**Indoor reconnaissance quadcopter: product brief**

**Who and why**
- Police and military entry teams need to look into dark rooms before anyone goes in.
- We want a palm-sized caged quadcopter with cameras. A specialist maker sells it through dealers, who also repair it.
- Premium product: reliability comes before cost. 100 a year.

**What it must do**
- See in darkness and by heat, ahead and behind, and send encrypted video.
- Hold position indoors and sense obstacles all round.
- Hover for 0.12 h (about 7 minutes) on 80 W.
- Fly in wind of 30 km/h.
- Keep control and picture through three floors, or over 200 m in the open.
- Stop its rotors on the pilot's command, and also if the stop signal is lost inside the aircraft.

**Limits**
- Ready to fly, fits a case space of 200 x 200 x 130 mm.
- Take-off mass 300 g, battery included.
- Works in air up to 40 °C.

**Knocks**
- Flies on after a flat 1 m drop onto a hard floor.
- Flies on after meeting a flat wall at 1.5 m/s.

**Must fit**
- The kit's exchange battery: 11.1 V, 12.2 Wh, 72 x 29 x 21 mm, 88 g, XT30 plug, 16 mm strap.

**Service**
- The team changes the battery by hand.
- A dealer changes a propeller, motor or rotor guard without soldering.

The designer's answer:

## What the brief turns into

The battery takes 88 g of the 300 g, so the rest is tight from the start. My parts estimate is 251 g plus 91 g for the pack, strap and plug. Wiring brings take-off to about 345 g, and I size everything for that.

- **Drop:** 0.345 kg x 9.81 x 1 m / 4 = 0.85 J a foot.
- **Wall:** 0.5 x 0.345 x 1.5² = 0.39 J, shared by two guards or taken by one.
- **Wind:** about 0.8 N of drag on a 0.18 x 0.11 m front, so a lean of 14°.

## Where rotors, body and battery go

| Choice | Taken | Rejected, and why |
|---|---|---|
| Rotor height | Hanging under the arms | Upright: blades would sweep to 24 mm from the centre, through a body whose diagonal faces stand at 40.5 mm. Even at the 200 mm limit they reach 38 mm |
| Propeller | 76 mm | 64 mm: about 100 W and 6 minutes. 89 mm: 207 mm wide at the same gaps |
| Guard | 90° each, also the leg | Full rings: four times the arc, about 160 g instead of 40 g |
| Battery | On top | Underneath: its bottom would be 13 mm off the floor, where the downward sensors must look out |
| Main plate | 3 mm aluminium | Carbon laminate saves about 16 g, but spreads the transmitter's heat poorly |

The motors stand 62 mm from the centre, 87.7 mm apart, which leaves 11.7 mm between neighbouring propellers. Width over the guards is 181 mm.

## Lifting 345 g

Each rotor carries 0.85 N in hover. Ideal power is 7.5 W; at half that efficiency the shaft needs 15 W. At 20,500 rpm that is 7 mN m.

The 1404 motor gives 8 mN m lasting and 15 mN m peak, so direct drive is enough. Its own two ball bearings carry the propeller. At peak a rotor lifts about 86 x 15 / 7 = 184 g, or 740 g for four, against about 355 g needed in the wind.

Hover power is 60 W at the shafts, 20 W of motor loss and 9 W of electronics: 89 W. With 80 % of the battery used, 12.2 x 0.8 / 89 = 0.11 h.

A ribbed aluminium ring between each motor and its arm carries heat out into the propeller's draught.

## Legs that are also guards

The lowest hard point is the propeller stud, 10.2 mm above the floor. A low lock nut and a stud that ends one turn past it buy that stroke. The mean force over it is 0.85 J / 10.2 mm = 83 N, and a linear spring peaks at twice that. Friction at the feet takes some energy, so I design for 145 N, leaning inward.

That load settles the plate. At the arm's neck, 12.9 mm wide between its fillets, the moment is 139 N x 60.1 mm - 42 N x 35.5 mm = 6.9 N m. In 3 mm that is 355 MPa, against 503 MPa for 7075-T6. In 2.5 mm it would be 511 MPa, just past yield.

The guards are PA12, meant to flex through this stroke. That they do so unbroken isn't shown: their peak stress must be worked out before release. A 14 mm radius runs the cap into the edge ribs, and keels lie under the two middle ribs. The nearest keel clears the blade tips by 3.8 mm.

## Carrying the battery through a crash

In the drop the feet stop the aircraft at about 165 g, so the pack presses with 0.091 kg x 1,610 m/s² = 147 N. It can rebound against its strap, so the cradle is designed for 350 N down and 180 N sideways.

The load runs straight down. The cradle's four legs stand on four columns in the body ring, and the columns stand on the plate. A bridge and two crossed braces join each pair for the sideways load. The camera housings' lugs and tabs are clamped at the columns' ends, so they carry this load too, but the rest of each housing can be a 1 mm shell.

The tray leaves the pack 0.6 mm a side, and the wall is 3.8 mm thick at the strap slots.

## Eyes and boards

Front and rear blocks each hold a low-light camera and a 160 x 120 thermal core. Eight identical ranger boards look outward, six in the ring and two in the cradle. All snap in. A belly board with a flow camera, rangefinder and infrared lamps holds position in the dark.

The 2.5 W transmitter is screwed under the plate on a thermal pad, so the plate is its heat sink. The antennas lie under the nylon roofs of the housings, clear of the metal plate.

The speed, flight and processing boards stack on a 25.5 mm pattern. The flight controller sits on silicone grommets to keep vibration from its gyro.

## Materials and processes at 100 a year

| Pieces | Material | Process | What it asks of the shape |
|---|---|---|---|
| Frame plate | Aluminium 7075-T6 | Laser-cut, drilled, tapped, anodised | Flat, all features through |
| Cooling rings | Aluminium 6061-T6 | Laser-cut, anodised | Ribs in the plane of the sheet |
| Guards, body ring, cradle, housings, thermal holders, belly cover | PA12 | Laser-sintered | Openings to let powder out; brass inserts where screws need threads |
| All boards | FR4 | Etched, reflowed | Snap notches on the sensor boards |
| Motors, propellers, cameras, radios, connectors, fasteners | Various | Bought | Standard faces |

Sintering needs no moulds. It also allows windows and undercuts on several sides of one guard.

## Wires that are hard to cross

Three leads run under each arm, up through a 10 x 5.4 mm slot and into a latched plug under the speed controller. Hover needs 7 / 2.5 = 2.8 A a motor, and the peak is 6 A on a 6.5 A plug.

On each board, sockets with unlike pin-outs have unlike numbers of poles. The upper sensors' leads are looped so that the cradle can be lifted before it is unplugged.

The motors run only while the flight controller drives one RUN wire high. If it breaks, a pull-down holds all four motor controllers in reset.

## Building and mending it

1. Fit the transmitter, guards and motors to the plate.
2. Stack the boards and plug in their looms.
3. Lower the ring over the stack, then snap in its sensors.
4. Slide on both camera blocks and screw them from below.
5. Fit the cradle, belly board and cover.
6. Test the motors' directions, then fit the propellers.

The same four screws hold a motor and its guard, and they come out from above. With the guard off, the motor's plug is reached through the 5 mm gap under the ring. The battery socket snaps out of the cradle, so the cradle also comes off without soldering.

## Check against the brief

| Target | Verdict |
|---|---|
| 200 x 200 x 130 mm | Met: 181 x 181 mm, about 113 mm high over the battery leads |
| 300 g | Missed: about 345 g. Carbon would not close the gap alone, nor reach the 319 g below: it saves 16 g of the 26 g. Question to the buyer: which equipment may go, and would 319 g do? |
| 80 W, 0.12 h | Missed by estimate: 89 W, 0.11 h; to be tested. Motors on 71 W instead of 80 W can lift 345 x (71 / 80)^(2/3) = 319 g, so take-off mass must come down to that, with the changed guards included |
| 30 km/h wind | Thrust suffices by estimate; to be tested |
| 1 m drop | Missed on a slippery floor: the studs land from about 0.8 m. With grip they about touch the floor, with no margin; to be tested. Longer legs must give more than 10.2 x √(1 / 0.8) = 11.4 mm of stroke, at which the studs just touch, and the stress in plate and guards must be worked out for them |
| Wall at 1.5 m/s | Missed on one guard: the blade gap closes at about 0.32 J, or 1.4 m/s. Two guards should hold; to be tested. The gap must grow by more than a tenth: at the same stiffness the blades just touch at √(0.39 / 0.32) = 1.10 times the gap, and longer legs are softer |
| Radio reach | To be tested |
| 40 °C air | To be tested; the speed controller is the hottest board |
| See and sense all round, hold position, encrypted video | Provided by two camera blocks, eight rangers, the belly board and the transmitter; to be tested |
| Rotor stop | Provided by the pull-down; to be tested |
| Battery, changed by hand | Met: 72 x 29 mm fits the 74.8 x 30.2 mm tray, the 16 mm strap its 19 mm slots, and the plug the XT30 socket; one strap and one plug to undo |
| Repair without soldering | Met for propeller and guard. The motor has a plug too, but working its latch through the 5 mm gap is to be tested |
| Premium, 100 a year | Not costed; no moulds needed |

One danger remains. Neighbouring guards leave 88 mm open between their edges, so a narrow post or a hand can still reach the blades. A light hoop must close each opening at blade height; how it keeps fingers out and still lets the legs spring is to be worked out.

None of these changes is in the model that follows yet. They, the stress calculations and tests above, and the buyer's answer on mass hold up its release.

design.py (build123d, millimetres) builds the pieces and their assembly, and ends with product, the parts list, where each made piece names the folder of its shop programs. Its other words: bodies: what moves as one, the first standing still; joins: how the copies of a body hold; joints: a tree, each at 0 in the pose drawn; cables: drawn only; order: each copy with the way it comes from, and how far; show: about six seconds of the product at work; beside: lies by the product; yearly: how many are made in a year; spec: the ratings, loads, sizes and flows of such a product; drives: what moves each axis; balances: it walks, flies, swims or balances. Part 1 of 2:

FILE: design.py
"""Indoor reconnaissance quadcopter. The nose points to -y, the aircraft's left is +x."""

import math
from functools import cache

from build123d import *


UP = (Align.CENTER, Align.CENTER, Align.MIN)
DOWN = (Align.CENTER, Align.CENTER, Align.MAX)

# Fasteners: M2 throughout
M2, M2_PITCH, M2_CLEAR, HEAD_D, HEAD_H, HEAD_CLEAR = 2, 0.4, 2.4, 3.8, 2, 4.3
INSERT_D, INSERT_L, INSERT_HOLE = 3, 4, 5.5

# Rotors: name, direction of the arm, hand (1 is anticlockwise from above)
ARM_R = 62
ROTORS = [("front left", -45, -1), ("rear left", 45, 1), ("rear right", 135, -1), ("front right", 225, 1)]
BLADE_AT = -45  # neighbours turn opposite ways, so the front left propeller is the mirror of the rear left one

# Frame plate; it is also the heat sink of the video transmitter
FRAME_Z, FRAME_T = 34, 3
FRAME_TOP = FRAME_Z + FRAME_T
FRAME_W, FRAME_L, FRAME_FILLET, WINDOW_FILLET = 63, 62, 2, 1.2
ARM_W, PAD_W, PAD_R, PAD_TAPER, PAD_BACK, PAD_HOLE = 12.6, 16.4, 9.5, -8, -16.5, 6
MOTOR_PCD, ROOT = 12, [(PAD_BACK, ARM_W / 2), (-22, 10.5), (-33, 13)]  # an arm flares round its lead slot, under the body ring
POSTS, POST_D, LOBE_R = [(32.5, 11), (32.5, -15), (-32.5, -11), (-32.5, 15)], 6.4, 4.2
FOOT_X, FOOT_Y, FOOT_D, FOOT_T = 12, 27.5, 6, 1.5  # a column of the ring stands here, on a tab of a camera housing
STACK = 25.5  # the usual 25.5 x 25.5 M2 board pattern
LEAD_SLOT = (37, 10, 5.4)  # distance from the centre, length and width; it passes a motor's plug, and its leads bend down in it while the plug is drawn back
END_WINDOW = [(2.5, 8.5), (14.5, 22.5), (8.6, 24), (8, 27)]
FRAME_WINDOWS = {0: END_WINDOW, 180: END_WINDOW, 90: [(11, 17), (18, 28)], 270: [(4, 10), (18, 28)]}  # turn from the rear, and half an outline

# Guard: lines are (radius from the rotor's axis, height)
GUARD_SPAN, GUARD_FLOOR, GUARD_RIM, GUARD_SKIRT = 90, 40, 42.3, 34.2
GUARD_W, RIB_T, STRUT_T, GUARD_PLAY, GUARD_NOSE, GUARD_LIP, KNEE_R = 25.4, 1.6, 3, 0.2, 16, 1.5, 6
RIB_LINE = [(16.5, GUARD_RIM), (42.2, 29.8), (46.3, 22.6), (46.6, 0)]
SKIN_LINE = [(17, GUARD_FLOOR), (41.6, 28.8), (45.3, 22.3), (45.5, 0)]
PANEL_LINE = [(17, 37.8), (40.7, 27.3), (43.9, 22.6), (44.1, 0)]
UNDER_LINE = [(17.8, GUARD_SKIRT), (39.5, 24.8), (42.5, 20.6), (42.6, 0)]  # the root is deepened down to the cooling ring, for a fall or a bump
KEEL_LINE = [(17.8, GUARD_SKIRT), (22, 30), (37.5, 22.8), (41.8, 18.6), (42, 0)]  # under the two middle ribs, for the same loads at the foot
CAP_NECK, RIM_DRAFT, ROOT_R = 16.6, 20, 14  # the skirt runs into the edge ribs by this radius, with no undercut
LIMITER_D, LIMITER_FLANGE, LIMITER_T, LIMITER_SEAT = 3, 5, 0.5, 39  # a metal sleeve takes the preload of each motor screw
FOOT_RISE, SIDE_AT, GUARD_WINDOW_W, GUARD_HOLE = 25, 30, 16, 5
GUARD_POCKET = (-11.5, 7, 11, 1.8)  # under the floor, behind the screws: middle, length, width and depth
UPPER_WINDOW, LOWER_WINDOW = (GUARD_NOSE, 39), (4.8, 21.4)
SIDE_WINDOW = [(-6.7, 7), (6.6, 12), (6.6, 15.6), (-6.7, 20.8)]
SIDE_PANEL = [(-8.4, 0), (9.6, 0), (9.6, 19.4), (1.5, 21.2), (-6.5, 26.4), (-8.4, 25.4)]
EYE_PLANE = (33, 32, 30)  # radius, height and slope of the plane of the three-cornered window
EYE = [(-15, 2.4, 1), (4.6, -5.6, 2), (12.5, 8.6, 2.5)]
SCOOP, SCOOP_FROM = [(-5, 30), (2, 25.6, 12), (9.2, 20.4, 2.6), (6.4, 33), (-5, 33)], 36

# Cooling ring
COOLER_D, COOLER_T, RIBS, RIB_GAP, RIB_TIP = 35, 1.5, 24, 2.1, 0.9
RIB_ROOTS = (11.6, 9.6)  # every second gap runs further in

# Motor, a bought 1404 outrunner: z is measured from its mounting face
MOTOR_Z = FRAME_Z - COOLER_T
BASE_D, BASE_T, NECK_D, STATOR_D, STATOR_TOP, STATOR_END = 17, 3.2, 7.6, 14, -4.7, -10.4
SHAFT_D, CLIP_D, CLIP_Z, RUNNING_GAP = 2, 4, -1, 0.2
BELL_D, BELL_TOP, BELL_FACE, VENTS, VENT_D, VENT_PCD = 18, -3.5, -12.5, 6, 2.5, 11.2
SEAT_D, SEAT_Z, STUD_D, STUD_THREAD, STUD_PITCH = 7.6, -13, 5, 7, 0.8

# Propeller: rows are (radius, trailing edge, leading edge, blade angle, thickness)
HUB_D, HUB_H, BLADES, BLADE_Z, BLADE_CONE = 12, 4.5, 3, -2.4, 3
NUT_AF, NUT_H, NUT_COLLAR = 8, 4, 1.2  # low M5 lock nut
STUD_END = SEAT_Z - HUB_H - NUT_H - STUD_PITCH  # the stud ends one turn past its nut, which leaves the legs 10 mm to spring in a fall
BLADE = [(4, -2.4, 3, 26, 1.4), (9, -4.2, 5.4, 22, 1.2), (15, -5.4, 7.2, 18, 1), (21, -5.5, 7.8, 15, 0.9), (27.5, -4.5, 7.7, 13, 0.8), (33.5, -2.8, 7, 11, 0.7)]
BLADE_TIP = (38, -0.5, 0.7, 10, 0.4)

# Body ring
BODY_Z, BODY_TOP, BODY_SIDE, BODY_DIAGONAL, BODY_WALL, BODY_END = 42, 69.5, 38, 40.5, 4.1, -8.2
RAIL_BEVEL, RAIL_BEVEL_L, BODY_EDGE = 1.8, 27, 0.5
BODY_VENT, BAND = (13.7, 3, 47.5, 63), (31, 1.1)  # the vent's middle, width, sill and head; length and depth of the sunk band
POST_TOP, BRIDGE_Z, BRIDGE_H, BRIDGE_T, BRACE, LEAD_IN = 45, 55, 3, 2.4, 2, 0.4
BOSS_X, BOSS_Y, BOSS_D, BOSS_TOP = 13.5, 26, 7, 66.3

# Obstacle sensor boards and the slots that they slide into
SENSOR, SENSOR_T, SENSOR_Z, SENSOR_RECESS, SENSOR_SHIFT, SENSOR_EYE = 20, 0.8, 55.6, 2, 3.4, (0, 5)
SENSOR_NOTCH = 1.6  # in both lower corners, for the cradle's barbs
SLOT_PLAY, SLOT_LEDGE, SLOT_LIP, SLOT_WALL, SLOT_ROOM, EYE_GROOVE = 0.2, 0.7, 1.3, 0.9, 3.2, (5.6, 1.15)
BARB, BARB_W, BARB_L, BARB_AT = 0.5, 2.5, 2.6, 4.5

# Camera housing, as it stands at the nose
NOSE_W, NOSE_BACK, NOSE_FRONT, NOSE_Z, NOSE_BEVEL, NOSE_CORNER = 46, -32.5, -66.5, 44.5, 2, 2.4
THERMAL_FACE, VISOR_ROOT, VISOR_TIP, VISOR_T = -53, -12.3, -5, 1.2
LENS_X, LENS_Z, LENS_FACE, LENS_HOLE, HOOD_SIDE = 10, 56.2, -62, 17, -1
THERMAL_X, THERMAL_Z, THERMAL_WINDOW = -13.3, 57.2, (12.8, 11.6)
PANEL = (-54, 50, 62, 1)  # the sunk side panel: front end, sill, head, depth
NOSE_WALL, POCKET, CAMERA_Y, CAMERA_L, CAMERA_W = 1, 19.4, -37, 13, 19  # 19 mm micro camera with an M2 hole in its base
LENS_THREAD, LENS_PITCH, LENS_DEPTH = 12, 0.5, 4  # M12 x 0.5 lens mount
LUG_T, GUSSET, CAMERA_SEAT, PARTITION_POST = 1.8, (4, 1.5, 7), 6, 3  # a foot's gusset: width, and length at its sole and its head
POCKET_Z, CEILING = LENS_Z - CAMERA_W / 2, BODY_TOP - NOSE_WALL
HOLDER_SCREW, HOLDER_FRONT, HOLDER_BACK, HOLDER_X, THIN_WALL = (-4.5, -49), -51.4, -35, (-19.5, -1.4), 1.2
THERMAL, THERMAL_Y = (11.8, 7.2, 12.7), -44.5  # held down by 4 mm foam, squeezed by a third
CARRIER, CARRIER_T, CARRIER_X, CARRIER_Z = (16.8, 18), 0.8, -11, 57  # the board that the thermal core's socket is soldered to
CARRIER_Y = THERMAL_Y + THERMAL[1] + CARRIER_T
ANTENNA, ANTENNA_Y = (16, 8, 0.5), -55.5

# Battery cradle: half of its plan, from the nose back
CRADLE_Z, CRADLE_FLOOR, CRADLE_TOP, CRADLE_WALL = 83, 85, 89.5, 1.4
CRADLE_PLAN = [(13.5, -44), (16.5, -37), (16.5, -22), (20, -14), (20, 10), (16.5, 18), (16.5, 40.7)]
TRAY_ENDS = (-38.8, 36)
UPPER_Z = BODY_TOP + SENSOR / 2 + 0.6  # the upper boards hang clear of the camera housings, and take none of the pack's load
UPPER_FRONT, UPPER_REAR, BLOCK_W, BLOCK_FACE, BLOCK_GAP, BLOCK_BEVEL = -44.4, 41.6, 27, 1.1, 16, 2.2
RAIL_W, RAIL_ROOT, RAIL_TIP, CRUSH_W, CRUSH = 3.6, 2.8, 1.4, 0.8, 0.04  # behind each upper board, two tapered spring rails and two ribs that pinch it
LEG_W, LEG_SEAT, FLOOR_RELIEF = 6, 71.5, 0.6
HAUNCH = (10, 3.5, 4)  # length, depth and width of the rib from each leg to the thick wall at the strap slots
FRONT_LEG = [(-35.5, CRADLE_Z), (-30.5, BODY_TOP), (-22.5, BODY_TOP), (-22, CRADLE_Z)]
REAR_LEG = [(18.5, CRADLE_Z), (20.5, BODY_TOP), (32, BODY_TOP), (40.7, CRADLE_Z)]
STRAP_SLOT = (-2, 19, 86.4, 1.7)  # middle, length, height, width; the strap runs out through both slots and under the floor
STRAP_BAR = 3.8  # thickness of the wall at the slots
FLOOR_WINDOWS = [(0, -32.5, 15, 7), (0, -23.5, 6, 5), (4.6, -11, 6, 10), (-4.6, -11, 6, 10), (4.6, 3, 6, 10), (-4.6, 3, 6, 10), (0, 18, 15, 8), (0, 31, 16, 7)]
FLOOR_HOLES = (6.4, -24, 3)
SLEEVE_AT, SLEEVE, SLEEVE_Z, SLEEVE_TOP, SLEEVE_EDGE = (24, -27.2), (11, 15), 74, 87.3, 0.5
INLET, INLET_Z, INLET_TOP, INLET_STEP = (8.4, 12.8), 71, 92.8, 0.7
XT30, XT30_PITCH, XT30_SOCKET, XT30_PLUG, XT30_NOSE, XT30_CUP, XT30_CUP_D = (5.2, 10.2), 5, 10.9, 9.6, 5.4, 2.8, 2.4  # XT30U; the bevelled side is minus
BATTERY_LEAD_D, SHRINK_T, BOOT, CUP_SLEEVE = 1.8, 0.4, (7.5, 14.5, 19), 4.5  # heat-shrink over the solder cups: the plug's boot begins, narrows and ends there
XT30_GRIP = (1.2, 2.8, 0.6)  # the grip grooves in its sides: from, to, depth
INLET_SEAT = INLET_TOP - XT30_SOCKET

# Board stack, from the belly up
COVER_Z, COVER_T, COVER_FLOOR, COVER_SEAT, BELLY, BELLY_CORNER = 23, 3, 0.8, 0.9, 43, 12
FLOW_AT, FLOW_HOLE, RANGE_AT, RANGE_HOLE, LAMP_AT, LAMP_HOLE = (0, 0), 9, (0, -13), (8, 6), [(10, 0), (-10, 0)], 5
BOOT_AT, BOOT_HOLE = (0, 12), 2.5
USB_X, USB, USB_MOUTH, USB_TONGUE = 17.6, (7.3, 8.9, 3.2), (6.2, 8.3, 2.6), (4.4, 6.7, 0.7)  # USB-C receptacle: length, width, height
ESC_T, BOARD_T, BOARD_HOLE = 1.2, 1, 2.2
BELLY_Z = COVER_Z + COVER_T
SPACER_D, SPACER, SHORT_STANDOFF, LONG_STANDOFF, STANDOFF_AF = 4, 4, FRAME_Z - BELLY_Z - BOARD_T, 10, 4
STACK_STUD, STACK_STUD_IN = 30, 3.5  # length, and depth in the standoff under the frame
GROMMET_D, GROMMET_WAIST, GROMMET_BORE, GROMMET_H = 5.6, 4, 3, 5  # the standoffs clamp a sleeve in each grommet
GROMMET_LIP = (GROMMET_H - BOARD_T) / 2
ESC, ESC_EAR_R, ESC_EAR_W, ESC_Z = 48, 29.8, 12.4, FRAME_TOP + SPACER
BATTERY_PADS, BATTERY_HOLE = [(-6, -21.6), (-11, -21.6)], 1.8  # plus, minus
GROMMET_Z = ESC_Z + ESC_T + LONG_STANDOFF
FC, FC_CORNER, FC_Z = 39, 4, GROMMET_Z + GROMMET_LIP
STANDOFF_Z = GROMMET_Z + GROMMET_H
HUB, HUB_CORNER, HUB_Z = (53, 43), 7, STANDOFF_Z + SHORT_STANDOFF
RADIO, RADIO_AT = (9, 12, 2.6), (13.5, 1.5)

# The video transmitter hangs under the frame plate, and its bosses squeeze the thermal pad by a fifth
TRANSMITTER, TRANSMITTER_X, TRANSMITTER_PITCH, TRANSMITTER_PORT = (34, 19, 4.5), -3.5, 21, -5.5
TRANSMITTER_SCREWS = [(TRANSMITTER_X + way * TRANSMITTER_PITCH / 2, 0) for way in (1, -1)]
PAD, PAD_GAP = (16, 16, 0.5), 0.4
TRANSMITTER_SEAT = HEAD_H - PAD_GAP - TRANSMITTER[2]
COAX_X, COAX_D, JACK_D, JACK_H, JACK_PLUG, JACK_TAIL = 3, 0.8, 2, 1.2, (2.9, 1.9), 3  # U.FL

# JST SH sockets, 1 mm pitch: reference -> kind, x, y, the way the mouth faces (0 is -y), side of the board
# On each board, sockets with unlike pin-outs have unlike numbers of poles
POLES = {"Narrow": 3, "Small": 4, "Upright": 4, "Medium": 5, "Broad": 9, "Wide": 10, "Long": 14}
SOCKET_L, SOCKET_H, SOCKET_MOUTH, PLUG_OUT, PLUG_IN, PLUG_TIGHT, WIRE_D = 4.25, 2.9, 2.575, 2, 3, 0.02, 0.6
HUB_SIDE, HUB_END, FC_EDGE = HUB[0] / 2 - 3.3, HUB[1] / 2 - 3.3, FC / 2 - 3.3
CAMERA_PORT, THERMAL_PORT, UPPER_PORT = (7, 62), -4, (5, 11)
SIDE_LOOP = 72  # top of the service loop that makes each side sensor's lead 26 long
SENSOR_SOCKETS = {"J1": ("Small", 0, -5.2, 180, -1)}
CARRIER_SOCKETS = {"J1": ("Wide", 1.2, 1, 180, -1)}
BELLY_SOCKETS = {"J1": ("Long", 0, BELLY / 2 - 3.8, 180, 1)}
ESC_SOCKETS = {"J1": ("Wide", 3.3 - ESC / 2, 3, 270, 1)}
FC_SOCKETS = {"J1": ("Wide", -FC_EDGE, 3, 270, 1), "J2": ("Broad", FC_EDGE, 0, 90, -1), "J3": ("Long", 0, FC_EDGE, 180, 1)}
HUB_SOCKETS = {
    "J1": ("Small", HUB_SIDE, -9, 90, 1), "J2": ("Small", HUB_SIDE, 0, 90, 1), "J3": ("Small", HUB_SIDE, 9, 90, 1),
    "J4": ("Small", -HUB_SIDE, 9, 270, 1), "J5": ("Small", -HUB_SIDE, 0, 270, 1), "J6": ("Small", -HUB_SIDE, -9, 270, 1),
    "J7": ("Upright", -UPPER_PORT[0], -UPPER_PORT[1], 0, 1), "J8": ("Upright", *UPPER_PORT, 180, 1),
    "J9": ("Narrow", CAMERA_PORT[0], -HUB_END, 0, 1), "J10": ("Narrow", -CAMERA_PORT[0], HUB_END, 180, 1),
    "J11": ("Wide", THERMAL_PORT, -HUB_END, 0, 1), "J12": ("Wide", -THERMAL_PORT, HUB_END, 180, 1),
    "J13": ("Broad", HUB_SIDE, 0, 90, -1), "J14": ("Medium", -HUB_SIDE, TRANSMITTER_PORT, 270, -1),
}

# Molex Pico-Lock 2.0 sockets for the motors, under the speed controller's corners with their mouths outward
LOCK_R, LOCK_W, LOCK_H, LOCK_MOUTH, LOCK_BACK, LOCK_OUT, LOCK_IN, LOCK_PITCH, LEAD_D = 25.2, 10, 2, 4.2, 3.5, 1.7, 5, 2, 1.1

PACK, PACK_AT, PACK_TURN, PACK_LEAD, PACK_OUTLET, STRAP = (72, 29, 21), (-78, 108), 37, 36, (7.5, 17.5), (16, 1)


def corners(x, y):
    return [(x, y), (-x, y), (-x, -y), (x, -y)]


def both_sides(half):
    """An outline from its +x half."""
    return [*half, *[(-x, y) for x, y in reversed(half)]]


def slab(x, y, z):
    """A block between the given limits."""
    return Solid.make_box(x[1] - x[0], y[1] - y[0], z[1] - z[0], Plane((x[0], y[0], z[0])))


def outline(points, radius=0):
    """A polygon with all its corners rounded by radius, or single ones by a third number."""
    flat = [p[:2] for p in points]
    anticlockwise = sum(a[0] * b[1] - b[0] * a[1] for a, b in zip(flat, [*flat[1:], flat[0]])) > 0
    with BuildSketch() as shape:
        Polygon(*(flat if anticlockwise else flat[::-1]), align=None)
        for x, y, r in ((*p, radius)[:3] for p in points):
            if r:
                fillet(shape.vertices().sort_by_distance((x, y, 0))[0], r)
    return shape.sketch


def octagon(width, length, corner):
    with BuildSketch() as shape:
        Rectangle(width, length)
        chamfer(shape.vertices(), corner)
    return shape.sketch


def turned(points):
    """A solid of revolution about z from (radius, z) corners."""
    with BuildPart() as part:
        with BuildSketch(Plane.XZ):
            add(outline(points))
        revolve(axis=Axis.Z)
    return part.part


STACK_HOLES = corners(STACK / 2, STACK / 2)
MOTOR_HOLES = corners(MOTOR_PCD / 2 * math.cos(math.pi / 4), MOTOR_PCD / 2 * math.sin(math.pi / 4))
ARMS = [Rot(0, 0, angle) * Pos(ARM_R, 0) for _, angle, _ in ROTORS]
ENDS = [Rot(0, 0, 0), Rot(0, 0, 180)]


# ---------------------------------------------------------------- airframe

def arm_end(width, neck, radius):
    """The end of an arm, or the pocket for it in the cap, about the rotor's axis."""
    with BuildSketch() as end:
        with BuildSketch(mode=Mode.PRIVATE) as nose:
            Circle(radius)
            Rectangle(radius + 2, width, align=(Align.MIN, Align.CENTER), mode=Mode.INTERSECT)
        add(nose.sketch)
        add(outline([(PAD_BACK, -neck / 2), (PAD_TAPER, -width / 2), (0, -width / 2), (0, width / 2), (PAD_TAPER, width / 2), (PAD_BACK, neck / 2)]))
    return end.sketch


def motor_pad(grow=0):
    return arm_end(PAD_W + 2 * grow, ARM_W + 2 * grow, PAD_R + grow)


def frame_outline():
    with BuildSketch() as plan:
        add(octagon(FRAME_W, FRAME_L, ARM_W / 2))
        with Locations(*ARMS):
            Rectangle(ARM_R, ARM_W, align=(Align.MAX, Align.CENTER))
            add([motor_pad(), outline([*ROOT, *[(x, -y) for x, y in reversed(ROOT)]])])
        with Locations(*POSTS):
            Circle(LOBE_R)
        fillet(plan.vertices(), FRAME_FILLET)
    return plan.sketch


def frame_windows():
    with BuildSketch() as windows:
        for turn, half in FRAME_WINDOWS.items():
            add(outline(both_sides(half), WINDOW_FILLET), rotation=turn)
        with PolarLocations(LEAD_SLOT[0], 4, start_angle=45):
            RectangleRounded(*LEAD_SLOT[1:], FRAME_FILLET)
        with Locations(*ARMS):
            Circle(PAD_HOLE / 2)
    return windows.sketch


def frame_holes():
    motors = [tuple((arm * Pos(*hole)).position)[:2] for arm in ARMS for hole in MOTOR_HOLES]
    return [*STACK_HOLES, *POSTS, *corners(FOOT_X, FOOT_Y), *motors]


def make_frame_plate():
    with BuildPart() as plate:
        with BuildSketch():
            add(frame_outline())
            add(frame_windows(), mode=Mode.SUBTRACT)
            with Locations(*frame_holes()):
                Circle(M2_CLEAR / 2, mode=Mode.SUBTRACT)
            with Locations(*TRANSMITTER_SCREWS):
                Circle(M2 / 2, mode=Mode.SUBTRACT)
        extrude(amount=FRAME_T)
    return plate.part


def dome(line):
    """All that lies under one of the guard's lines, with a rounded knee."""
    with BuildPart() as solid:
        with BuildSketch(Plane.XZ):
            add(outline([(0, line[0][1]), line[0], *[(*knee, KNEE_R) for knee in line[1:-1]], (line[-1][0], -1), (0, -1)]))
        revolve(axis=Axis.Z)
    return solid.part


def make_guard():
    half, inner, far = GUARD_W / 2, GUARD_W / 2 - RIB_T, RIB_LINE[-1][0] + 5
    spread, rise = math.tan(math.radians(GUARD_SPAN / 2)), math.tan(math.radians(FOOT_RISE))
    foot, nose = [(0, 0), (half, 0), (far, (far - half) * rise)], half / spread
    side = Plane.YZ.rotated((0, 0, SIDE_AT))
    # The fields between the ribs are sunk, their lower panels deeper; they, the three-cornered window and its scoop all stop at the lip
    # along the foot, and at the edge rib, which runs unbroken from root to tip
    with BuildPart() as fields:
        with BuildSketch():
            start = (half + STRUT_T * math.hypot(1, spread)) / spread
            add(outline([(nose, 0), (far, 0), (far, inner), (nose, inner)]))
            add(outline([(start, half, 0.8), (far, half), (far, half + (far - start) * spread)]))
        extrude(amount=GUARD_RIM + 1)
        add(dome(SKIN_LINE), mode=Mode.SUBTRACT)
    with BuildPart() as hollows:
        with BuildSketch(side):
            add(outline(SIDE_PANEL, 0.9))
        extrude(amount=far)
        add(slab((0, far), (0, inner), (0, LOWER_WINDOW[1] + 1)))
        add(dome(PANEL_LINE), mode=Mode.SUBTRACT)
        with BuildSketch(Plane(Rot(0, 0, SIDE_AT) * Pos(EYE_PLANE[0], 0, EYE_PLANE[1]) * Rot(0, EYE_PLANE[2], 0))):
            add(outline(EYE))
        extrude(amount=7, both=True)
        with BuildSketch(side.offset(SCOOP_FROM)):
            add(outline(SCOOP))
        extrude(amount=far - SCOOP_FROM)
        split(bisect_by=Plane.XZ.rotated((0, 0, GUARD_SPAN / 2)).offset(STRUT_T))
        add(fields.part)
        with BuildSketch(Plane.YZ):
            add(outline([(0, -1), (far, -1), *[(y, z + GUARD_LIP) for y, z in reversed(foot)]]))
        extrude(amount=2 * far, mode=Mode.SUBTRACT)
    with BuildPart() as keel:
        add(slab((half, far), (GUARD_WINDOW_W / 2, half), (0, GUARD_RIM)))
        add(dome(PANEL_LINE), mode=Mode.INTERSECT)
        add(dome(KEEL_LINE), mode=Mode.SUBTRACT)
    with BuildPart() as wing:
        with BuildSketch():
            add(outline([(0, 0), (far, 0), (far, far * spread), (nose, half, ROOT_R), (0, half)]))
        extrude(amount=GUARD_RIM)
        add(dome(RIB_LINE), mode=Mode.INTERSECT)
        add(dome(UNDER_LINE), mode=Mode.SUBTRACT)
        with BuildSketch(Plane.YZ):
            add(outline([(0, -1), (far, -1), *reversed(foot)]))
        extrude(amount=far, mode=Mode.SUBTRACT)
        add(hollows.part, mode=Mode.SUBTRACT)
        with BuildSketch(side):
            add(outline(SIDE_WINDOW, 0.9))
        extrude(amount=far, mode=Mode.SUBTRACT)
        add(keel.part)
    with BuildPart() as guard:
        # The cap over the arm's end: floor, rim and a skirt that locates it
        with BuildSketch(Plane.XY.offset(GUARD_SKIRT)):
            neck = CAP_NECK / 2
            add(outline([(PAD_BACK, -neck), (PAD_TAPER, -half), (0, -half), (0, half), (PAD_TAPER, half), (PAD_BACK, neck)]))
        extrude(amount=GUARD_RIM - GUARD_SKIRT)
        add([wing.part, mirror(wing.part, about=Plane.XZ, mode=Mode.PRIVATE)])
        with BuildSketch(Plane.XY.offset(GUARD_RIM)):
            back, neck = PAD_BACK + RIB_T, neck - RIB_T / 2
            add(outline([(back, -neck, 2), (PAD_TAPER + 0.4, -inner, 2), (far, -inner), (far, inner), (PAD_TAPER + 0.4, inner, 2), (back, neck, 2)]))
        extrude(amount=GUARD_FLOOR - GUARD_RIM, taper=RIM_DRAFT, mode=Mode.SUBTRACT)
        with BuildSketch(Plane.XY.offset(FRAME_Z)):
            add(motor_pad(GUARD_PLAY))
        extrude(amount=FRAME_T, mode=Mode.SUBTRACT)
        with BuildSketch(Plane.XY.offset(FRAME_TOP)):
            with Locations((GUARD_POCKET[0], 0)):
                RectangleRounded(*GUARD_POCKET[1:3], 2)
        extrude(amount=GUARD_POCKET[3], mode=Mode.SUBTRACT)
        # Middle windows, above and below the knee rail
        with BuildSketch(Plane.XY.offset(LOWER_WINDOW[1] + 2)):
            with Locations((UPPER_WINDOW[0], 0)):
                RectangleRounded(UPPER_WINDOW[1] - UPPER_WINDOW[0], GUARD_WINDOW_W, 2, align=(Align.MIN, Align.CENTER))
        extrude(amount=GUARD_RIM, mode=Mode.SUBTRACT)
        with BuildSketch(Plane.YZ.offset(UPPER_WINDOW[1])):
            with Locations((0, LOWER_WINDOW[0])):
                RectangleRounded(GUARD_WINDOW_W, LOWER_WINDOW[1] - LOWER_WINDOW[0], 1, align=(Align.CENTER, Align.MIN))
        extrude(amount=10, mode=Mode.SUBTRACT)
        # The motor's four screws hold the guard; the flanges of their sleeves are sunk in its floor
        with Locations((0, 0, GUARD_FLOOR)):
            Hole(GUARD_HOLE / 2, GUARD_FLOOR - FRAME_TOP)
            with Locations(*MOTOR_HOLES):
                CounterBoreHole((LIMITER_D + GUARD_PLAY) / 2, (LIMITER_FLANGE + GUARD_PLAY) / 2, GUARD_FLOOR - LIMITER_SEAT, GUARD_FLOOR - FRAME_TOP)
    return guard.part


def facing(angle, distance, z, shift=0):
    """An upright frame that looks outward: x along the wall, y up, z out."""
    return Rot(0, 0, angle + 90) * Pos(shift, -distance, z) * Rot(90, 0, 0)


# Each board's outer face, and how far it is turned in its slot
RING_SENSORS = [
    (facing(angle, (BODY_DIAGONAL if hand else BODY_SIDE) - SENSOR_RECESS, SENSOR_Z, hand * SENSOR_SHIFT), -90 * hand)
    for angle, hand in ((-45, 1), (0, 0), (45, -1), (135, 1), (180, 0), (225, -1))
]
UPPER_SENSORS = [(facing(-90, -UPPER_FRONT, UPPER_Z), 0), (facing(90, UPPER_REAR, UPPER_Z), 0)]


@cache
def board_slot():
    """The room for a sensor board that slides in along y, with the parts on its back."""
    half, high = SENSOR / 2, 2 * SENSOR
    with BuildPart() as room:
        add(slab((-half - SLOT_PLAY, half + SLOT_PLAY), (-half, high), (-SENSOR_T - SLOT_PLAY, SLOT_PLAY / 2)))
        add(slab((SLOT_LIP - half, half - SLOT_LIP), (1 - half, high), (-SENSOR_T - SLOT_ROOM, 0)))
    return room.part


@cache
def board_barb():
    """On the back of the rail, which bows out as the board goes in."""
    catch = SENSOR / 2 + SLOT_PLAY / 2
    with BuildPart() as barb:
        with BuildSketch(Plane.ZY):
            add(outline([(SLOT_PLAY, catch), (-BARB, catch), (-BARB, catch + 0.6), (SLOT_PLAY, catch + BARB_L)]))
        extrude(amount=BARB_W / 2, both=True)
    return barb.part


def make_body_ring():
    reach, end = BODY_DIAGONAL * math.sqrt(2), BODY_END * math.sqrt(2)
    inside, wall = BODY_SIDE - BODY_WALL, reach - BODY_WALL * math.sqrt(2)
    back, sole, head = -NOSE_BACK - SLOT_PLAY, FRAME_TOP + FOOT_T, BRIDGE_Z + BRIDGE_H
    # At each end two cross-braced columns take the pack's load from the cradle straight down to the frame plate
    with BuildPart() as bulkhead:
        with Locations((FOOT_X, FOOT_Y, sole)):
            Cylinder(FOOT_D / 2, POST_TOP - sole, align=UP)
        for x, y, z, d in ((FOOT_X, FOOT_Y, POST_TOP, FOOT_D), (BOSS_X, BOSS_Y, BRIDGE_Z, BOSS_D)):
            with BuildSketch(Plane((x, y, z))):
                Circle(d / 2)
        loft(ruled=True)
        with Locations((BOSS_X, BOSS_Y, BRIDGE_Z)):
            Cylinder(BOSS_D / 2, BOSS_TOP - BRIDGE_Z, align=UP)
        rims = bulkhead.edges().group_by(Axis.Z)
        chamfer(rims[0] + rims[-1], LEAD_IN)
        # Two ties to the ring's end post, a bridge and a brace to the other column
        post = [(back + end, back), (wall - back + BRIDGE_T + 1, back - BRIDGE_T)]
        for z, x, y in ((BODY_Z, FOOT_X, FOOT_Y), (BRIDGE_Z, BOSS_X, BOSS_Y)):
            with BuildSketch(Plane.XY.offset(z)):
                add(outline([(x - 1, y + 1), (x + BRIDGE_T, back), *post, (x + 1, y - 1)]))
            extrude(amount=BRIDGE_H)
        add(slab((0, BOSS_X), (BOSS_Y, BOSS_Y + BRIDGE_T), (BRIDGE_Z, head)))
        with BuildSketch(Plane.XZ.offset(-BOSS_Y)):
            add(outline([(FOOT_X, sole + LEAD_IN), (FOOT_X, sole + LEAD_IN + BRIDGE_T), (-BOSS_X, head - LEAD_IN), (-BOSS_X, head - LEAD_IN - BRIDGE_T)]))
        extrude(amount=-BRACE)
        mirror(about=Plane.YZ)
    with BuildPart() as window:
        with BuildSketch():
            Rectangle(SENSOR - 2 * SLOT_LEDGE, SENSOR - SLOT_LEDGE)
        with BuildSketch(Plane.XY.offset(SENSOR_RECESS + 0.1)):
            Rectangle(SENSOR + 0.4, SENSOR)
        loft()
    with BuildPart() as ring:
        quarter = [(BODY_SIDE, reach - BODY_SIDE), ((reach + end) / 2, (reach - end) / 2), ((wall + end) / 2, (wall - end) / 2), (inside, wall - inside)]
        with BuildSketch(Plane.XY.offset(BODY_Z)):
            add(outline([*quarter, *[(x, -y) for x, y in reversed(quarter)]]))
        extrude(amount=BODY_TOP - BODY_Z)
        outer = [e for e in ring.edges() if e.center().X + abs(e.center().Y) > reach - 0.01 or e.center().X > BODY_SIDE - 0.01]
        chamfer([e for e in outer if abs(e.center().Y) < back], BODY_EDGE)
        with BuildSketch(Plane.XZ):
            add(outline([(BODY_SIDE + 1, BODY_TOP + 1), (BODY_SIDE - 1.4, BODY_TOP + 1), (BODY_SIDE - 1.4 + 0.35, BODY_TOP), (BODY_SIDE, BODY_TOP - RAIL_BEVEL), (BODY_SIDE + 1, BODY_TOP - RAIL_BEVEL)]))
        extrude(amount=RAIL_BEVEL_L / 2, both=True, mode=Mode.SUBTRACT)
        with BuildSketch(Plane.YZ.offset(inside - 1)):
            with Locations((BODY_VENT[0], BODY_VENT[2]), (-BODY_VENT[0], BODY_VENT[2])):
                RectangleRounded(BODY_VENT[1], BODY_VENT[3] - BODY_VENT[2], 0.8, align=(Align.CENTER, Align.MIN))
        extrude(amount=BODY_WALL + 2, mode=Mode.SUBTRACT)
        add(slab((BODY_SIDE - BAND[1], BODY_SIDE), (-BAND[0] / 2, BAND[0] / 2), (SENSOR_Z - SENSOR / 2, SENSOR_Z + SENSOR / 2)), mode=Mode.SUBTRACT)
        mirror(about=Plane.YZ)
        with Locations(*ENDS):
            add(bulkhead.part)
        with Locations(*[(x, y, FRAME_TOP) for x, y in POSTS]):
            Cylinder(POST_D / 2, POST_TOP - FRAME_TOP, align=UP)
        with Locations(*[(x, y, BOSS_TOP) for x, y in corners(BOSS_X, BOSS_Y)]):
            Cylinder(INSERT_D / 2, INSERT_HOLE, align=DOWN, mode=Mode.SUBTRACT)
        with Locations(*[(x, y, sole) for x, y in corners(FOOT_X, FOOT_Y)]):
            Cylinder(INSERT_D / 2, INSERT_HOLE, align=UP, mode=Mode.SUBTRACT)
        with Locations(*[(x, y, FRAME_TOP) for x, y in POSTS]):
            Cylinder(INSERT_D / 2, INSERT_HOLE + 1, align=UP, mode=Mode.SUBTRACT)
        for face, turn in RING_SENSORS:
            eye = (Rot(0, 0, turn) * Pos(*SENSOR_EYE)).position.X
            with Locations(face):
                add(board_slot(), mode=Mode.SUBTRACT)
                add(window.part, mode=Mode.SUBTRACT)
                add(slab((eye - EYE_GROOVE[0] / 2, eye + EYE_GROOVE[0] / 2), (0, SENSOR), (0, EYE_GROOVE[1])), mode=Mode.SUBTRACT)
                with Locations(*([(0, 0)] if turn else [(BARB_AT, 0), (-BARB_AT, 0)])):
                    add(board_barb())
    return ring.part


@cache
def housing_room():
    """The inside of a camera housing: a thin shell that is open at the back, with seats for the camera and the thermal holder.."""
    wall, (_, low, high, depth) = NOSE_WALL, PANEL
    half, floor, face, side = NOSE_W / 2 - wall, NOSE_Z + wall, THERMAL_FACE + wall, HOOD_SIDE + wall
    sill, head = THERMAL_Z - THERMAL_WINDOW[1] / 2 - 2 * wall, THERMAL_Z + THERMAL_WINDOW[1] / 2 + 2 * wall
    with BuildPart() as room:
        with BuildSketch(Plane.XZ.offset(-NOSE_BACK)):
            add(outline(both_sides([(half, floor), (half, low - wall / 2), (half - depth, low + depth / 2), (half - depth, high - depth / 2), (half, high + wall / 2),
                                    (half, BODY_TOP - NOSE_BEVEL - wall / 2), (half - NOSE_BEVEL + wall / 2, CEILING)])))
        extrude(amount=NOSE_BACK - LENS_FACE - wall)
        with BuildSketch():
            mouth, corner = half - NOSE_CORNER + wall / 10, NOSE_BACK - NOSE_CORNER - wall / 2
            add(outline([(mouth, NOSE_BACK), (mouth, NOSE_BACK - wall / 2), (half, corner), (half, NOSE_FRONT), (VISOR_TIP + wall, NOSE_FRONT), (VISOR_ROOT + wall, THERMAL_FACE),
                         (VISOR_ROOT + wall, face), (-half, face), (-half, corner), (-mouth, NOSE_BACK - wall / 2), (-mouth, NOSE_BACK)]))
        extrude(amount=BODY_TOP, mode=Mode.INTERSECT)
        # The visor and the chin are hollow
        with BuildSketch(Plane.YZ.offset(side)):
            add(outline([(face, sill + wall / 2), (face, head - wall / 2), (NOSE_FRONT, CEILING), (NOSE_FRONT, floor)]))
        extrude(amount=-half, mode=Mode.SUBTRACT)
        # A partition with a window in it
        with BuildSketch(Plane.YZ.offset(LENS_X - POCKET / 2)):
            add(outline([(NOSE_FRONT, NOSE_Z), (NOSE_BACK, NOSE_Z), (NOSE_BACK, BODY_TOP), (NOSE_FRONT, BODY_TOP)]))
            rear = NOSE_BACK - PARTITION_POST
            add(outline([(face + wall, low), (rear, low), (rear, high + PARTITION_POST), (face + wall, high + PARTITION_POST)], 2), mode=Mode.SUBTRACT)
        extrude(amount=HOOD_SIDE - LENS_X + POCKET / 2, mode=Mode.SUBTRACT)
        # Ribs guide both in from the sides; the camera is screwed to a seat, and a block presses on the thermal core's foam
        run = (CAMERA_Y - CAMERA_L + 2, NOSE_BACK)
        for x in ((LENS_X + POCKET / 2, half), (-half, HOLDER_X[0] - SLOT_PLAY)):
            for z in (low - wall, high):
                add(slab(x, run, (z, z + wall)), mode=Mode.SUBTRACT)
        add(slab((LENS_X - CAMERA_SEAT / 2, LENS_X + CAMERA_SEAT / 2), run, (floor, POCKET_Z)), mode=Mode.SUBTRACT)
        with Locations((THERMAL_X, THERMAL_Y + THERMAL[1] / 2, CEILING)):
            Box(THERMAL[0] - 2 * wall, THERMAL[1] - 2 * wall, CEILING - BOSS_TOP, align=DOWN, mode=Mode.SUBTRACT)
    return room.part


def make_camera_housing():
    half, top = NOSE_W / 2, BODY_TOP
    with BuildPart() as housing:
        with BuildSketch(Plane.XZ.offset(-NOSE_BACK)):
            add(outline(both_sides([(half - 0.6, NOSE_Z), (half, NOSE_Z + 0.6), (half, top - NOSE_BEVEL), (half - NOSE_BEVEL, top)])))
        extrude(amount=NOSE_BACK - NOSE_FRONT)
        with BuildSketch():
            add(outline([(half - NOSE_CORNER, NOSE_BACK), (half, NOSE_BACK - NOSE_CORNER), (half, NOSE_FRONT + 0.6), (half - 0.6, NOSE_FRONT), (VISOR_TIP, NOSE_FRONT),
                         (VISOR_ROOT, THERMAL_FACE), (-half, THERMAL_FACE), (-half, NOSE_BACK - NOSE_CORNER), (NOSE_CORNER - half, NOSE_BACK)]))
        extrude(amount=top, mode=Mode.INTERSECT)
        # Hoods: a visor and a chin in front of the thermal window, a flare round the lens
        sill, head = THERMAL_Z - THERMAL_WINDOW[1] / 2, THERMAL_Z + THERMAL_WINDOW[1] / 2
        with BuildSketch(Plane.YZ.offset(HOOD_SIDE)):
            add(outline([(THERMAL_FACE, sill - 0.6), (THERMAL_FACE, head + 0.6), (NOSE_FRONT, top - VISOR_T), (NOSE_FRONT, NOSE_Z + VISOR_T)]))
        extrude(amount=-half, mode=Mode.SUBTRACT)
        with BuildSketch(Plane.XZ.offset(-NOSE_FRONT)):
            add(outline([(HOOD_SIDE, NOSE_Z + VISOR_T), (half - 1.5, NOSE_Z + VISOR_T), (half - 1.5, top - VISOR_T - 0.6), (HOOD_SIDE, top - VISOR_T)]))
        with BuildSketch(Plane.XZ.offset(-LENS_FACE)):
            add(outline([(HOOD_SIDE, LENS_Z - 7), (half - 3.5, LENS_Z - 7), (half - 3.5, LENS_Z + 8), (HOOD_SIDE, LENS_Z + 8)]))
        loft(ruled=True, mode=Mode.SUBTRACT)
        with BuildSketch(Plane.XZ.offset(-NOSE_BACK)):
            with Locations((LENS_X, LENS_Z)):
                Circle(LENS_HOLE / 2)
        extrude(amount=NOSE_BACK - NOSE_FRONT, mode=Mode.SUBTRACT)
        with BuildSketch(Plane.XZ.offset(-NOSE_BACK)):
            with Locations((THERMAL_X, THERMAL_Z)):
                RectangleRounded(*THERMAL_WINDOW, 0.8)
        extrude(amount=NOSE_BACK - THERMAL_FACE, mode=Mode.SUBTRACT)
        # Sunk side panels
        front, low, high, depth = PANEL
        for way in (1, -1):
            with BuildSketch(Plane.YZ.offset(way * half)):
                add(outline([(front, low), (0, low), (0, high), (front, high)]))
            with BuildSketch(Plane.YZ.offset(way * (half - depth))):
                add(outline([(front + depth, low + depth), (0, low + depth), (0, high - depth), (front + depth, high - depth)]))
            loft(mode=Mode.SUBTRACT)
        add(housing_room(), mode=Mode.SUBTRACT)
        # Lugs and tabs are clamped on both ends of the ring's columns, which they take between them
        sole, (wide, toe, heel) = FRAME_TOP + FOOT_T, GUSSET
        for way in (1, -1):
            for x, y, d, boss, web in ((BOSS_X, BOSS_Y, BOSS_D, (BOSS_TOP, top), (top - LUG_T, top)), (FOOT_X, FOOT_Y, FOOT_D, (FRAME_TOP, sole), (FRAME_TOP, sole))):
                add(slab((way * x - d / 2, way * x + d / 2), (NOSE_BACK - toe, -y), web))
                with Locations((way * x, -y, boss[0])):
                    Cylinder(d / 2, boss[1] - boss[0], align=UP)
                    Cylinder(M2_CLEAR / 2, boss[1] - boss[0], align=UP, mode=Mode.SUBTRACT)
            with BuildSketch(Plane.YZ.offset(way * FOOT_X)):
                add(outline([(NOSE_BACK, FRAME_TOP), (NOSE_BACK, NOSE_Z), (NOSE_BACK - heel, NOSE_Z), (NOSE_BACK - toe, FRAME_TOP)]))
            extrude(amount=wide / 2, both=True)
        with Locations((*HOLDER_SCREW, top)):
            Cylinder(M2_CLEAR / 2, NOSE_WALL, align=DOWN, mode=Mode.SUBTRACT)
        with Locations((LENS_X, CAMERA_Y - CAMERA_L / 2, NOSE_Z)):
            Cylinder(M2_CLEAR / 2, POCKET_Z - NOSE_Z, align=UP, mode=Mode.SUBTRACT)
    return housing.part


def make_thermal_holder():
    left, floor, post = HOLDER_X[0], THERMAL_Z - THERMAL[2] / 2, INSERT_D / 2 + THIN_WALL
    edge, sill, face = CARRIER_X + CARRIER[0] / 2, CARRIER_Z - CARRIER[1] / 2, CARRIER_Y - CARRIER_T
    with BuildPart() as holder:
        add(slab(HOLDER_X, (HOLDER_FRONT, HOLDER_BACK), (POCKET_Z, CEILING)))
        # The core lies on the floor, and its board stands in a groove along two of its edges
        add(slab((left, HOLDER_SCREW[0] - post), (HOLDER_FRONT, face), (floor, CEILING)), mode=Mode.SUBTRACT)
        add(slab((left, edge - SLOT_LEDGE), (HOLDER_SCREW[1] + post, face), (floor, CEILING)), mode=Mode.SUBTRACT)
        add(slab((left, edge + SLOT_PLAY), (face - SLOT_PLAY, CARRIER_Y + SLOT_PLAY), (sill - SLOT_PLAY, CEILING)), mode=Mode.SUBTRACT)
        add(slab((left, edge - SLOT_LEDGE), (CARRIER_Y, HOLDER_BACK), (sill + SLOT_LEDGE, CEILING)), mode=Mode.SUBTRACT)
        add(slab((left + THIN_WALL, HOLDER_X[1] - THIN_WALL), (HOLDER_FRONT, face - SLOT_PLAY - THIN_WALL), (POCKET_Z, floor - THIN_WALL)), mode=Mode.SUBTRACT)
        # Under the insert its post is hollow, and the side wall has a window
        under = CEILING - INSERT_HOLE - THIN_WALL
        add(slab((left, edge - SLOT_LEDGE), (HOLDER_FRONT + THIN_WALL, face), (floor, under)), mode=Mode.SUBTRACT)
        add(slab(HOLDER_X, (HOLDER_SCREW[1] + THIN_WALL, face - post), (floor + THIN_WALL, under)), mode=Mode.SUBTRACT)
        with Locations((*HOLDER_SCREW, CEILING)):
            Cylinder(INSERT_D / 2, INSERT_HOLE, align=DOWN, mode=Mode.SUBTRACT)
    return holder.part

def make_battery_cradle():
    half, side = SENSOR / 2, CRADLE_PLAN[-1][0]
    cap, sill, behind, rail = half + SLOT_PLAY + SLOT_WALL, CRADLE_Z - UPPER_Z, -SENSOR_T - SLOT_ROOM, -SENSOR_T - SLOT_PLAY
    # An upper sensor board goes in from below, between two corner blocks
    with BuildPart() as mount:
        add(slab((-BLOCK_W / 2, BLOCK_W / 2), (sill, cap), (behind - SLOT_WALL, BLOCK_FACE)))
        chamfer(mount.edges().filter_by(Axis.Y).group_by(Axis.Z)[-1], 0.6)
        add(slab((SLOT_LEDGE - half, half - SLOT_LEDGE), (-half, cap), (0, BLOCK_FACE)), mode=Mode.SUBTRACT)
        add(slab((-BLOCK_GAP / 2, BLOCK_GAP / 2), (half, cap), (-2 * SLOT_ROOM, 0)), mode=Mode.SUBTRACT)
    with BuildPart() as slot:
        add(slab((-half - SLOT_PLAY, half + SLOT_PLAY), (-half, half + SLOT_PLAY / 2), (rail, 0)))
        add(slab((RAIL_W - half, half - RAIL_W), (-half, half - SLOT_WALL), (behind, 0)))
    # On each side a rib pinches it against the block's lip, and a barb at the end of a spring rail snaps into its notch
    with BuildPart() as catch:
        tip, ledge = SLOT_PLAY - half, SENSOR_NOTCH - half
        for outside, wide, profile in ((half, RAIL_W, [(rail, tip), (rail - RAIL_TIP, tip), (rail - RAIL_ROOT, sill), (rail, sill)]),
                                       (half, SENSOR_NOTCH - SLOT_PLAY, [(rail, tip), (BARB - SENSOR_T, ledge - 0.3), (BARB - SENSOR_T, ledge), (rail, ledge)]),
                                       (half - SLOT_LEDGE / 2, CRUSH_W, [(rail, sill), (CRUSH - SENSOR_T, sill + 1), (CRUSH - SENSOR_T, half), (rail, half)])):
            with BuildSketch(Plane.ZY.offset(-outside)):
                add(outline(profile))
            extrude(amount=wide)
        # The block's cheek runs out in a slope
        with BuildSketch(Plane.XY.offset(BLOCK_FACE - 0.6)):
            add(outline([(half + SLOT_PLAY, sill), (half + SLOT_PLAY, sill - BLOCK_BEVEL), (half + SLOT_PLAY + SLOT_WALL, sill - BLOCK_BEVEL), (BLOCK_W / 2, sill)]))
        extrude(amount=behind)
        mirror(about=Plane.YZ)
    # The legs are hollow from their inner sides, but for the tubes round the screws
    with BuildSketch() as leg_pockets:
        add([outline(FRONT_LEG), outline(REAR_LEG)])
        offset(amount=-THIN_WALL, kind=Kind.INTERSECTION)
        Rectangle(2 * BOSS_Y + BOSS_D, 2 * CRADLE_TOP, mode=Mode.SUBTRACT)
    with BuildPart() as cradle:
        with BuildSketch(Plane.XY.offset(CRADLE_Z)):
            add(outline(both_sides(CRADLE_PLAN)))
        extrude(amount=CRADLE_TOP - CRADLE_Z)
        for way in (1, -1):
            with BuildSketch(Plane.YZ.offset(way * side)):
                add(outline(FRONT_LEG))
                add(outline(REAR_LEG))
            extrude(amount=-way * LEG_W)
            with BuildSketch(Plane.YZ.offset(way * (side - THIN_WALL))):
                add(leg_pockets.sketch)
            extrude(amount=-way * LEG_W, mode=Mode.SUBTRACT)
            with BuildSketch(Plane.YZ.offset(way * (side - LEG_W))):
                for root, inward in ((FRONT_LEG[-1][0], 1), (REAR_LEG[0][0], -1)):
                    add(outline([(root - inward, CRADLE_Z), (root - inward, CRADLE_Z - HAUNCH[1]), (root + inward * HAUNCH[0], CRADLE_Z)]))
            extrude(amount=way * HAUNCH[2])
        add(slab((LEG_W - side, side - LEG_W), (TRAY_ENDS[0] + CRADLE_WALL, TRAY_ENDS[1] - CRADLE_WALL), (CRADLE_Z, CRADLE_Z + FLOOR_RELIEF)), mode=Mode.SUBTRACT)
        for face, _ in UPPER_SENSORS:
            with Locations(face):
                add(mount.part)
                add(slot.part, mode=Mode.SUBTRACT)
                add(catch.part)
        # Sleeve for the battery socket, on a neck
        x, y = SLEEVE_AT
        add(slab((side - 1, x), (y - SLEEVE[1] / 2 + 2, y + SLEEVE[1] / 2 - 2.5), (SLEEVE_Z, SLEEVE_TOP)))
        with BuildPart(mode=Mode.PRIVATE) as sleeve:
            with BuildSketch(Plane.XY.offset(SLEEVE_Z)):
                with Locations(SLEEVE_AT):
                    add(octagon(*SLEEVE, 0.8))
            extrude(amount=SLEEVE_TOP - SLEEVE_Z)
            chamfer(sleeve.edges().group_by(Axis.Z)[-1], SLEEVE_EDGE)
        add(sleeve.part)
        with BuildSketch(Plane.XY.offset(SLEEVE_TOP)):
            with Locations(SLEEVE_AT):
                add(octagon(*INLET, 0.4))
        extrude(amount=INLET_TOP - SLEEVE_TOP)
        skirt = INLET[0] / 2 - INLET_STEP, INLET[1] / 2
        with Locations((x, y, INLET_Z)):
            Box(2 * skirt[0], 2 * skirt[1], SLEEVE_Z - INLET_Z, align=UP)
        # The socket slides in from the rear with its leads on: it stands on a ledge, two ribs lie in its grip grooves, and a barb snaps behind it
        (wide, long), (low, high, deep), rear = (size / 2 for size in XT30), XT30_GRIP, y + SLEEVE[1] / 2
        add(slab((x - wide - SLOT_PLAY, x + wide + SLOT_PLAY), (y - long - SLOT_PLAY, rear), (INLET_SEAT, INLET_TOP)), mode=Mode.SUBTRACT)
        add(slab((x - wide + INLET_STEP, x + wide - INLET_STEP), (y - long + INLET_STEP, rear), (INLET_SEAT - XT30_CUP, INLET_SEAT)), mode=Mode.SUBTRACT)
        add(slab((x - skirt[0], x + skirt[0] - CRADLE_WALL), (y - skirt[1] + CRADLE_WALL, rear), (INLET_Z, INLET_SEAT - XT30_CUP)), mode=Mode.SUBTRACT)
        add(slab((x - SLEEVE[0] / 2 + THIN_WALL, x + SLEEVE[0] / 2 - THIN_WALL), (y - SLEEVE[1] / 2 + CRADLE_WALL, rear), (SLEEVE_Z + THIN_WALL, INLET_SEAT - CRADLE_WALL)), mode=Mode.SUBTRACT)
        with Locations((x + wide, y, INLET_SEAT + (low + high) / 2), (x - wide, y, INLET_SEAT + (low + high) / 2)):
            Box(2 * (deep - SLOT_PLAY), 2 * (long + SLOT_PLAY), high - low - 2 * SLOT_PLAY)
        with BuildSketch(Plane.XY.offset(INLET_SEAT + high)):
            cheek, catch = x + wide + SLOT_PLAY, y + long + SLOT_PLAY / 2
            add(outline([(cheek, catch), (x + wide - BARB, catch), (x + wide - BARB, catch + 0.4), (cheek, rear - SLEEVE_EDGE)]))
        extrude(amount=SLEEVE_TOP - INLET_SEAT - high)
        # The tray, with a cove round its floor
        with BuildPart(mode=Mode.PRIVATE) as tray:
            with BuildSketch(Plane.XY.offset(CRADLE_FLOOR)) as inside:
                add(outline(both_sides(CRADLE_PLAN)))
                offset(amount=-CRADLE_WALL, kind=Kind.INTERSECTION)
                with Locations((0, sum(TRAY_ENDS) / 2)):
                    Rectangle(2 * (max(CRADLE_PLAN)[0] - STRAP_BAR), TRAY_ENDS[1] - TRAY_ENDS[0], mode=Mode.INTERSECT)
                fillet(inside.vertices(), 1.2)
            extrude(amount=CRADLE_TOP - CRADLE_FLOOR + 1)
            fillet(tray.edges().group_by(Axis.Z)[0], 0.6)
        add(tray.part, mode=Mode.SUBTRACT)
        with BuildSketch(Plane.XY.offset(CRADLE_Z)):
            for x, y, width, length in FLOOR_WINDOWS:
                with Locations((x, y)):
                    RectangleRounded(width, length, 1)
            with Locations(FLOOR_HOLES[:2], (-FLOOR_HOLES[0], FLOOR_HOLES[1])):
                Circle(FLOOR_HOLES[2] / 2)
        extrude(amount=CRADLE_FLOOR - CRADLE_Z + 1, mode=Mode.SUBTRACT)
        with BuildSketch(Plane.YZ):
            with Locations((STRAP_SLOT[0], STRAP_SLOT[2])):
                SlotOverall(STRAP_SLOT[1], STRAP_SLOT[3])
        extrude(amount=side + 5, both=True, mode=Mode.SUBTRACT)
        with Locations(*[(x, y, CRADLE_TOP) for x, y in corners(BOSS_X, BOSS_Y)]):
            CounterBoreHole(M2_CLEAR / 2, HEAD_CLEAR / 2 - 0.05, CRADLE_TOP - LEG_SEAT, CRADLE_TOP - BODY_TOP)
    return cradle.part


def make_belly_cover():
    with BuildPart() as cover:
        with BuildSketch():
            add(octagon(BELLY, BELLY, BELLY_CORNER))
        extrude(amount=COVER_T)
        with BuildSketch(Plane.XY.offset(COVER_FLOOR)):
            add(octagon(BELLY - 3, BELLY - 3, BELLY_CORNER - 0.9))
            with Locations(*STACK_HOLES):
                Circle(POST_D / 2, mode=Mode.SUBTRACT)
        extrude(amount=COVER_T, mode=Mode.SUBTRACT)
        with Locations(*STACK_HOLES):
            Cylinder(HEAD_CLEAR / 2, COVER_SEAT, align=UP, mode=Mode.SUBTRACT)
        with BuildSketch():  # windows for the flow camera, the rangefinder, the lamps and the boot button
            with Locations(*STACK_HOLES):
                Circle(M2_CLEAR / 2)
            with Locations(FLOW_AT):
                Circle(FLOW_HOLE / 2)
            with Locations(RANGE_AT):
                RectangleRounded(*RANGE_HOLE, 1)
            with Locations(*LAMP_AT):
                Circle(LAMP_HOLE / 2)
            with Locations(BOOT_AT):
                Circle(BOOT_HOLE / 2)
        extrude(amount=COVER_T, mode=Mode.SUBTRACT)
    return cover.part


# ---------------------------------------------------------------- rotor drive

def make_cooling_ring():
    with BuildPart() as ring:
        with BuildSketch() as plan:
            Circle(COOLER_D / 2)
            for k, root in enumerate(RIB_ROOTS):
                with PolarLocations(root + COOLER_D / 8, RIBS // 2, start_angle=k * 360 / RIBS):
                    SlotCenterToCenter(COOLER_D / 4, RIB_GAP, mode=Mode.SUBTRACT)
            fillet([v for v in plan.vertices() if math.hypot(v.X, v.Y) > COOLER_D / 2 - 0.01], RIB_TIP)
            Circle(PAD_HOLE / 2, mode=Mode.SUBTRACT)
            with Locations(*MOTOR_HOLES):
                Circle(M2_CLEAR / 2, mode=Mode.SUBTRACT)
        extrude(amount=COOLER_T)
    return ring.part


def make_motor_stator():
    bore, recess, base = SHAFT_D / 2 + 0.02, CLIP_D / 2 + RUNNING_GAP, BASE_D / 2
    with BuildPart() as stator:
        add(turned([(bore, STATOR_END), (STATOR_D / 2, STATOR_END), (STATOR_D / 2, STATOR_TOP), (NECK_D / 2, STATOR_TOP), (NECK_D / 2, -BASE_T),
                    (base - 0.3, -BASE_T), (base, 0.3 - BASE_T), (base, 0), (recess, 0), (recess, CLIP_Z - 0.05), (bore, CLIP_Z - 0.05)]))
        with Locations(*MOTOR_HOLES):
            Cylinder(M2 / 2, BASE_T, align=DOWN, mode=Mode.SUBTRACT)
    return stator.part


def make_motor_bell():
    stud, rim, bore, web = STUD_D / 2, BELL_D / 2, STATOR_D / 2 + RUNNING_GAP, STATOR_END - RUNNING_GAP
    with BuildPart() as bell:
        add(turned([(0, STUD_END), (stud - 0.6, STUD_END), (stud, STUD_END + 0.6), (stud, SEAT_Z), (SEAT_D / 2, SEAT_Z), (SEAT_D / 2, BELL_FACE),
                    (rim - 0.6, BELL_FACE), (rim, BELL_FACE + 0.6), (rim, BELL_TOP - 0.2), (rim - 0.2, BELL_TOP), (bore, BELL_TOP), (bore, web),
                    (SHAFT_D / 2, web), (SHAFT_D / 2, CLIP_Z), (CLIP_D / 2, CLIP_Z), (CLIP_D / 2, CLIP_Z + 0.4), (SHAFT_D / 2, CLIP_Z + 0.4), (SHAFT_D / 2, 0), (0, 0)]))
        with BuildSketch(Plane.XY.offset(web)):
            with PolarLocations(VENT_PCD / 2, VENTS):
                Circle(VENT_D / 2)
        extrude(amount=BELL_FACE - web, mode=Mode.SUBTRACT)
    return bell.part


def blade_section(radius, trailing, leading, angle, thickness):
    """A cambered section across the blade, its leading edge raised."""
    half = (leading - trailing) / 2 / math.cos(math.radians(angle))
    with BuildSketch(Plane.YZ.offset(radius)) as section:
        with BuildLine():
            ThreePointArc((-half, 0.1), (0, thickness), (half, 0.15))
            Line((half, 0.15), (half, -0.15))
            ThreePointArc((half, -0.15), (0, 0), (-half, -0.1))
            Line((-half, -0.1), (-half, 0.1))
        make_face()
    middle, droop = (leading + trailing) / 2, radius * math.tan(math.radians(BLADE_CONE))
    return Pos(0, middle, BLADE_Z - droop + middle * math.tan(math.radians(angle)) / 2 - 0.4) * Rot(angle, 0, 0) * section.sketch.face()


@cache
def make_propeller_ccw():
    sections = [blade_section(*row) for row in BLADE]
    with BuildPart() as blade:
        loft(sections)
        loft([sections[-1], blade_section(*BLADE_TIP)])
    with BuildPart() as propeller:
        Cylinder(HUB_D / 2, HUB_H, align=DOWN)
        chamfer(propeller.edges().filter_by(GeomType.CIRCLE), 0.4)
        with PolarLocations(0, BLADES):
            add(blade.part)
        Cylinder(STUD_D / 2 + 0.025, HUB_H, align=DOWN, mode=Mode.SUBTRACT)
    return propeller.part


def make_propeller_cw():
    with BuildPart() as propeller:
        add(mirror(make_propeller_ccw(), about=Plane.XZ, mode=Mode.PRIVATE))
    return propeller.part


def make_hexagon(across, length, bore):
    with BuildPart() as nut:
        with BuildSketch():
            RegularPolygon(across / 2, 6, major_radius=False)
            Circle(bore / 2, mode=Mode.SUBTRACT)
        extrude(amount=length)
    return nut.part


def make_propeller_nut():
    with BuildPart() as nut:
        add(make_hexagon(NUT_AF, NUT_H - NUT_COLLAR, STUD_D))
        add(turned([(STUD_D / 2, 0), (NUT_AF / 2 - 0.2, 0), (NUT_AF / 2 - 0.2, NUT_H - 0.5), (NUT_AF / 2 - 0.7, NUT_H), (STUD_D / 2, NUT_H)]))
    return nut.part


# ---------------------------------------------------------------- boards and what they carry

def stack_board(width, length, corner, thickness, hole=BOARD_HOLE):
    with BuildPart() as board:
        with BuildSketch():
            add(octagon(width, length, corner))
            with Locations(*STACK_HOLES):
                Circle(hole / 2, mode=Mode.SUBTRACT)
        extrude(amount=thickness)
    return board.part


def make_belly_board():
    return stack_board(BELLY - 1, BELLY - 1, BELLY_CORNER - 0.3, BOARD_T)


def make_speed_controller():
    with BuildPart() as board:
        with BuildSketch():
            Rectangle(ESC, ESC)
            Rectangle(2 * ESC_EAR_R, 2 * ESC_EAR_R, rotation=45, mode=Mode.INTERSECT)
            with PolarLocations(0, 2, start_angle=45, angular_range=180):
                Rectangle(2 * ESC_EAR_R, ESC_EAR_W)
            with Locations(*STACK_HOLES):
                Circle(BOARD_HOLE / 2, mode=Mode.SUBTRACT)
            with Locations(*BATTERY_PADS):
                Circle(BATTERY_HOLE / 2, mode=Mode.SUBTRACT)
        extrude(amount=ESC_T)
    return board.part


def make_flight_controller():
    return stack_board(FC, FC, FC_CORNER, BOARD_T, GROMMET_WAIST)


def make_processing_board():
    return stack_board(*HUB, HUB_CORNER, BOARD_T)


def make_sensor_board():
    with BuildPart() as board:
        Box(SENSOR, SENSOR, SENSOR_T, align=UP)
        with Locations(*corners(SENSOR / 2, SENSOR / 2)[2:]):
            Box(2 * SENSOR_NOTCH, 2 * SENSOR_NOTCH, SENSOR_T, align=UP, mode=Mode.SUBTRACT)
    return board.part


def make_thermal_board():
    return make_block((*CARRIER, CARRIER_T))


def make_block(size, radius=0, align=UP):
    with BuildPart() as block:
        Box(*size, align=align)
        if radius:
            fillet(block.edges().filter_by(Axis.Z), radius)
    return block.part
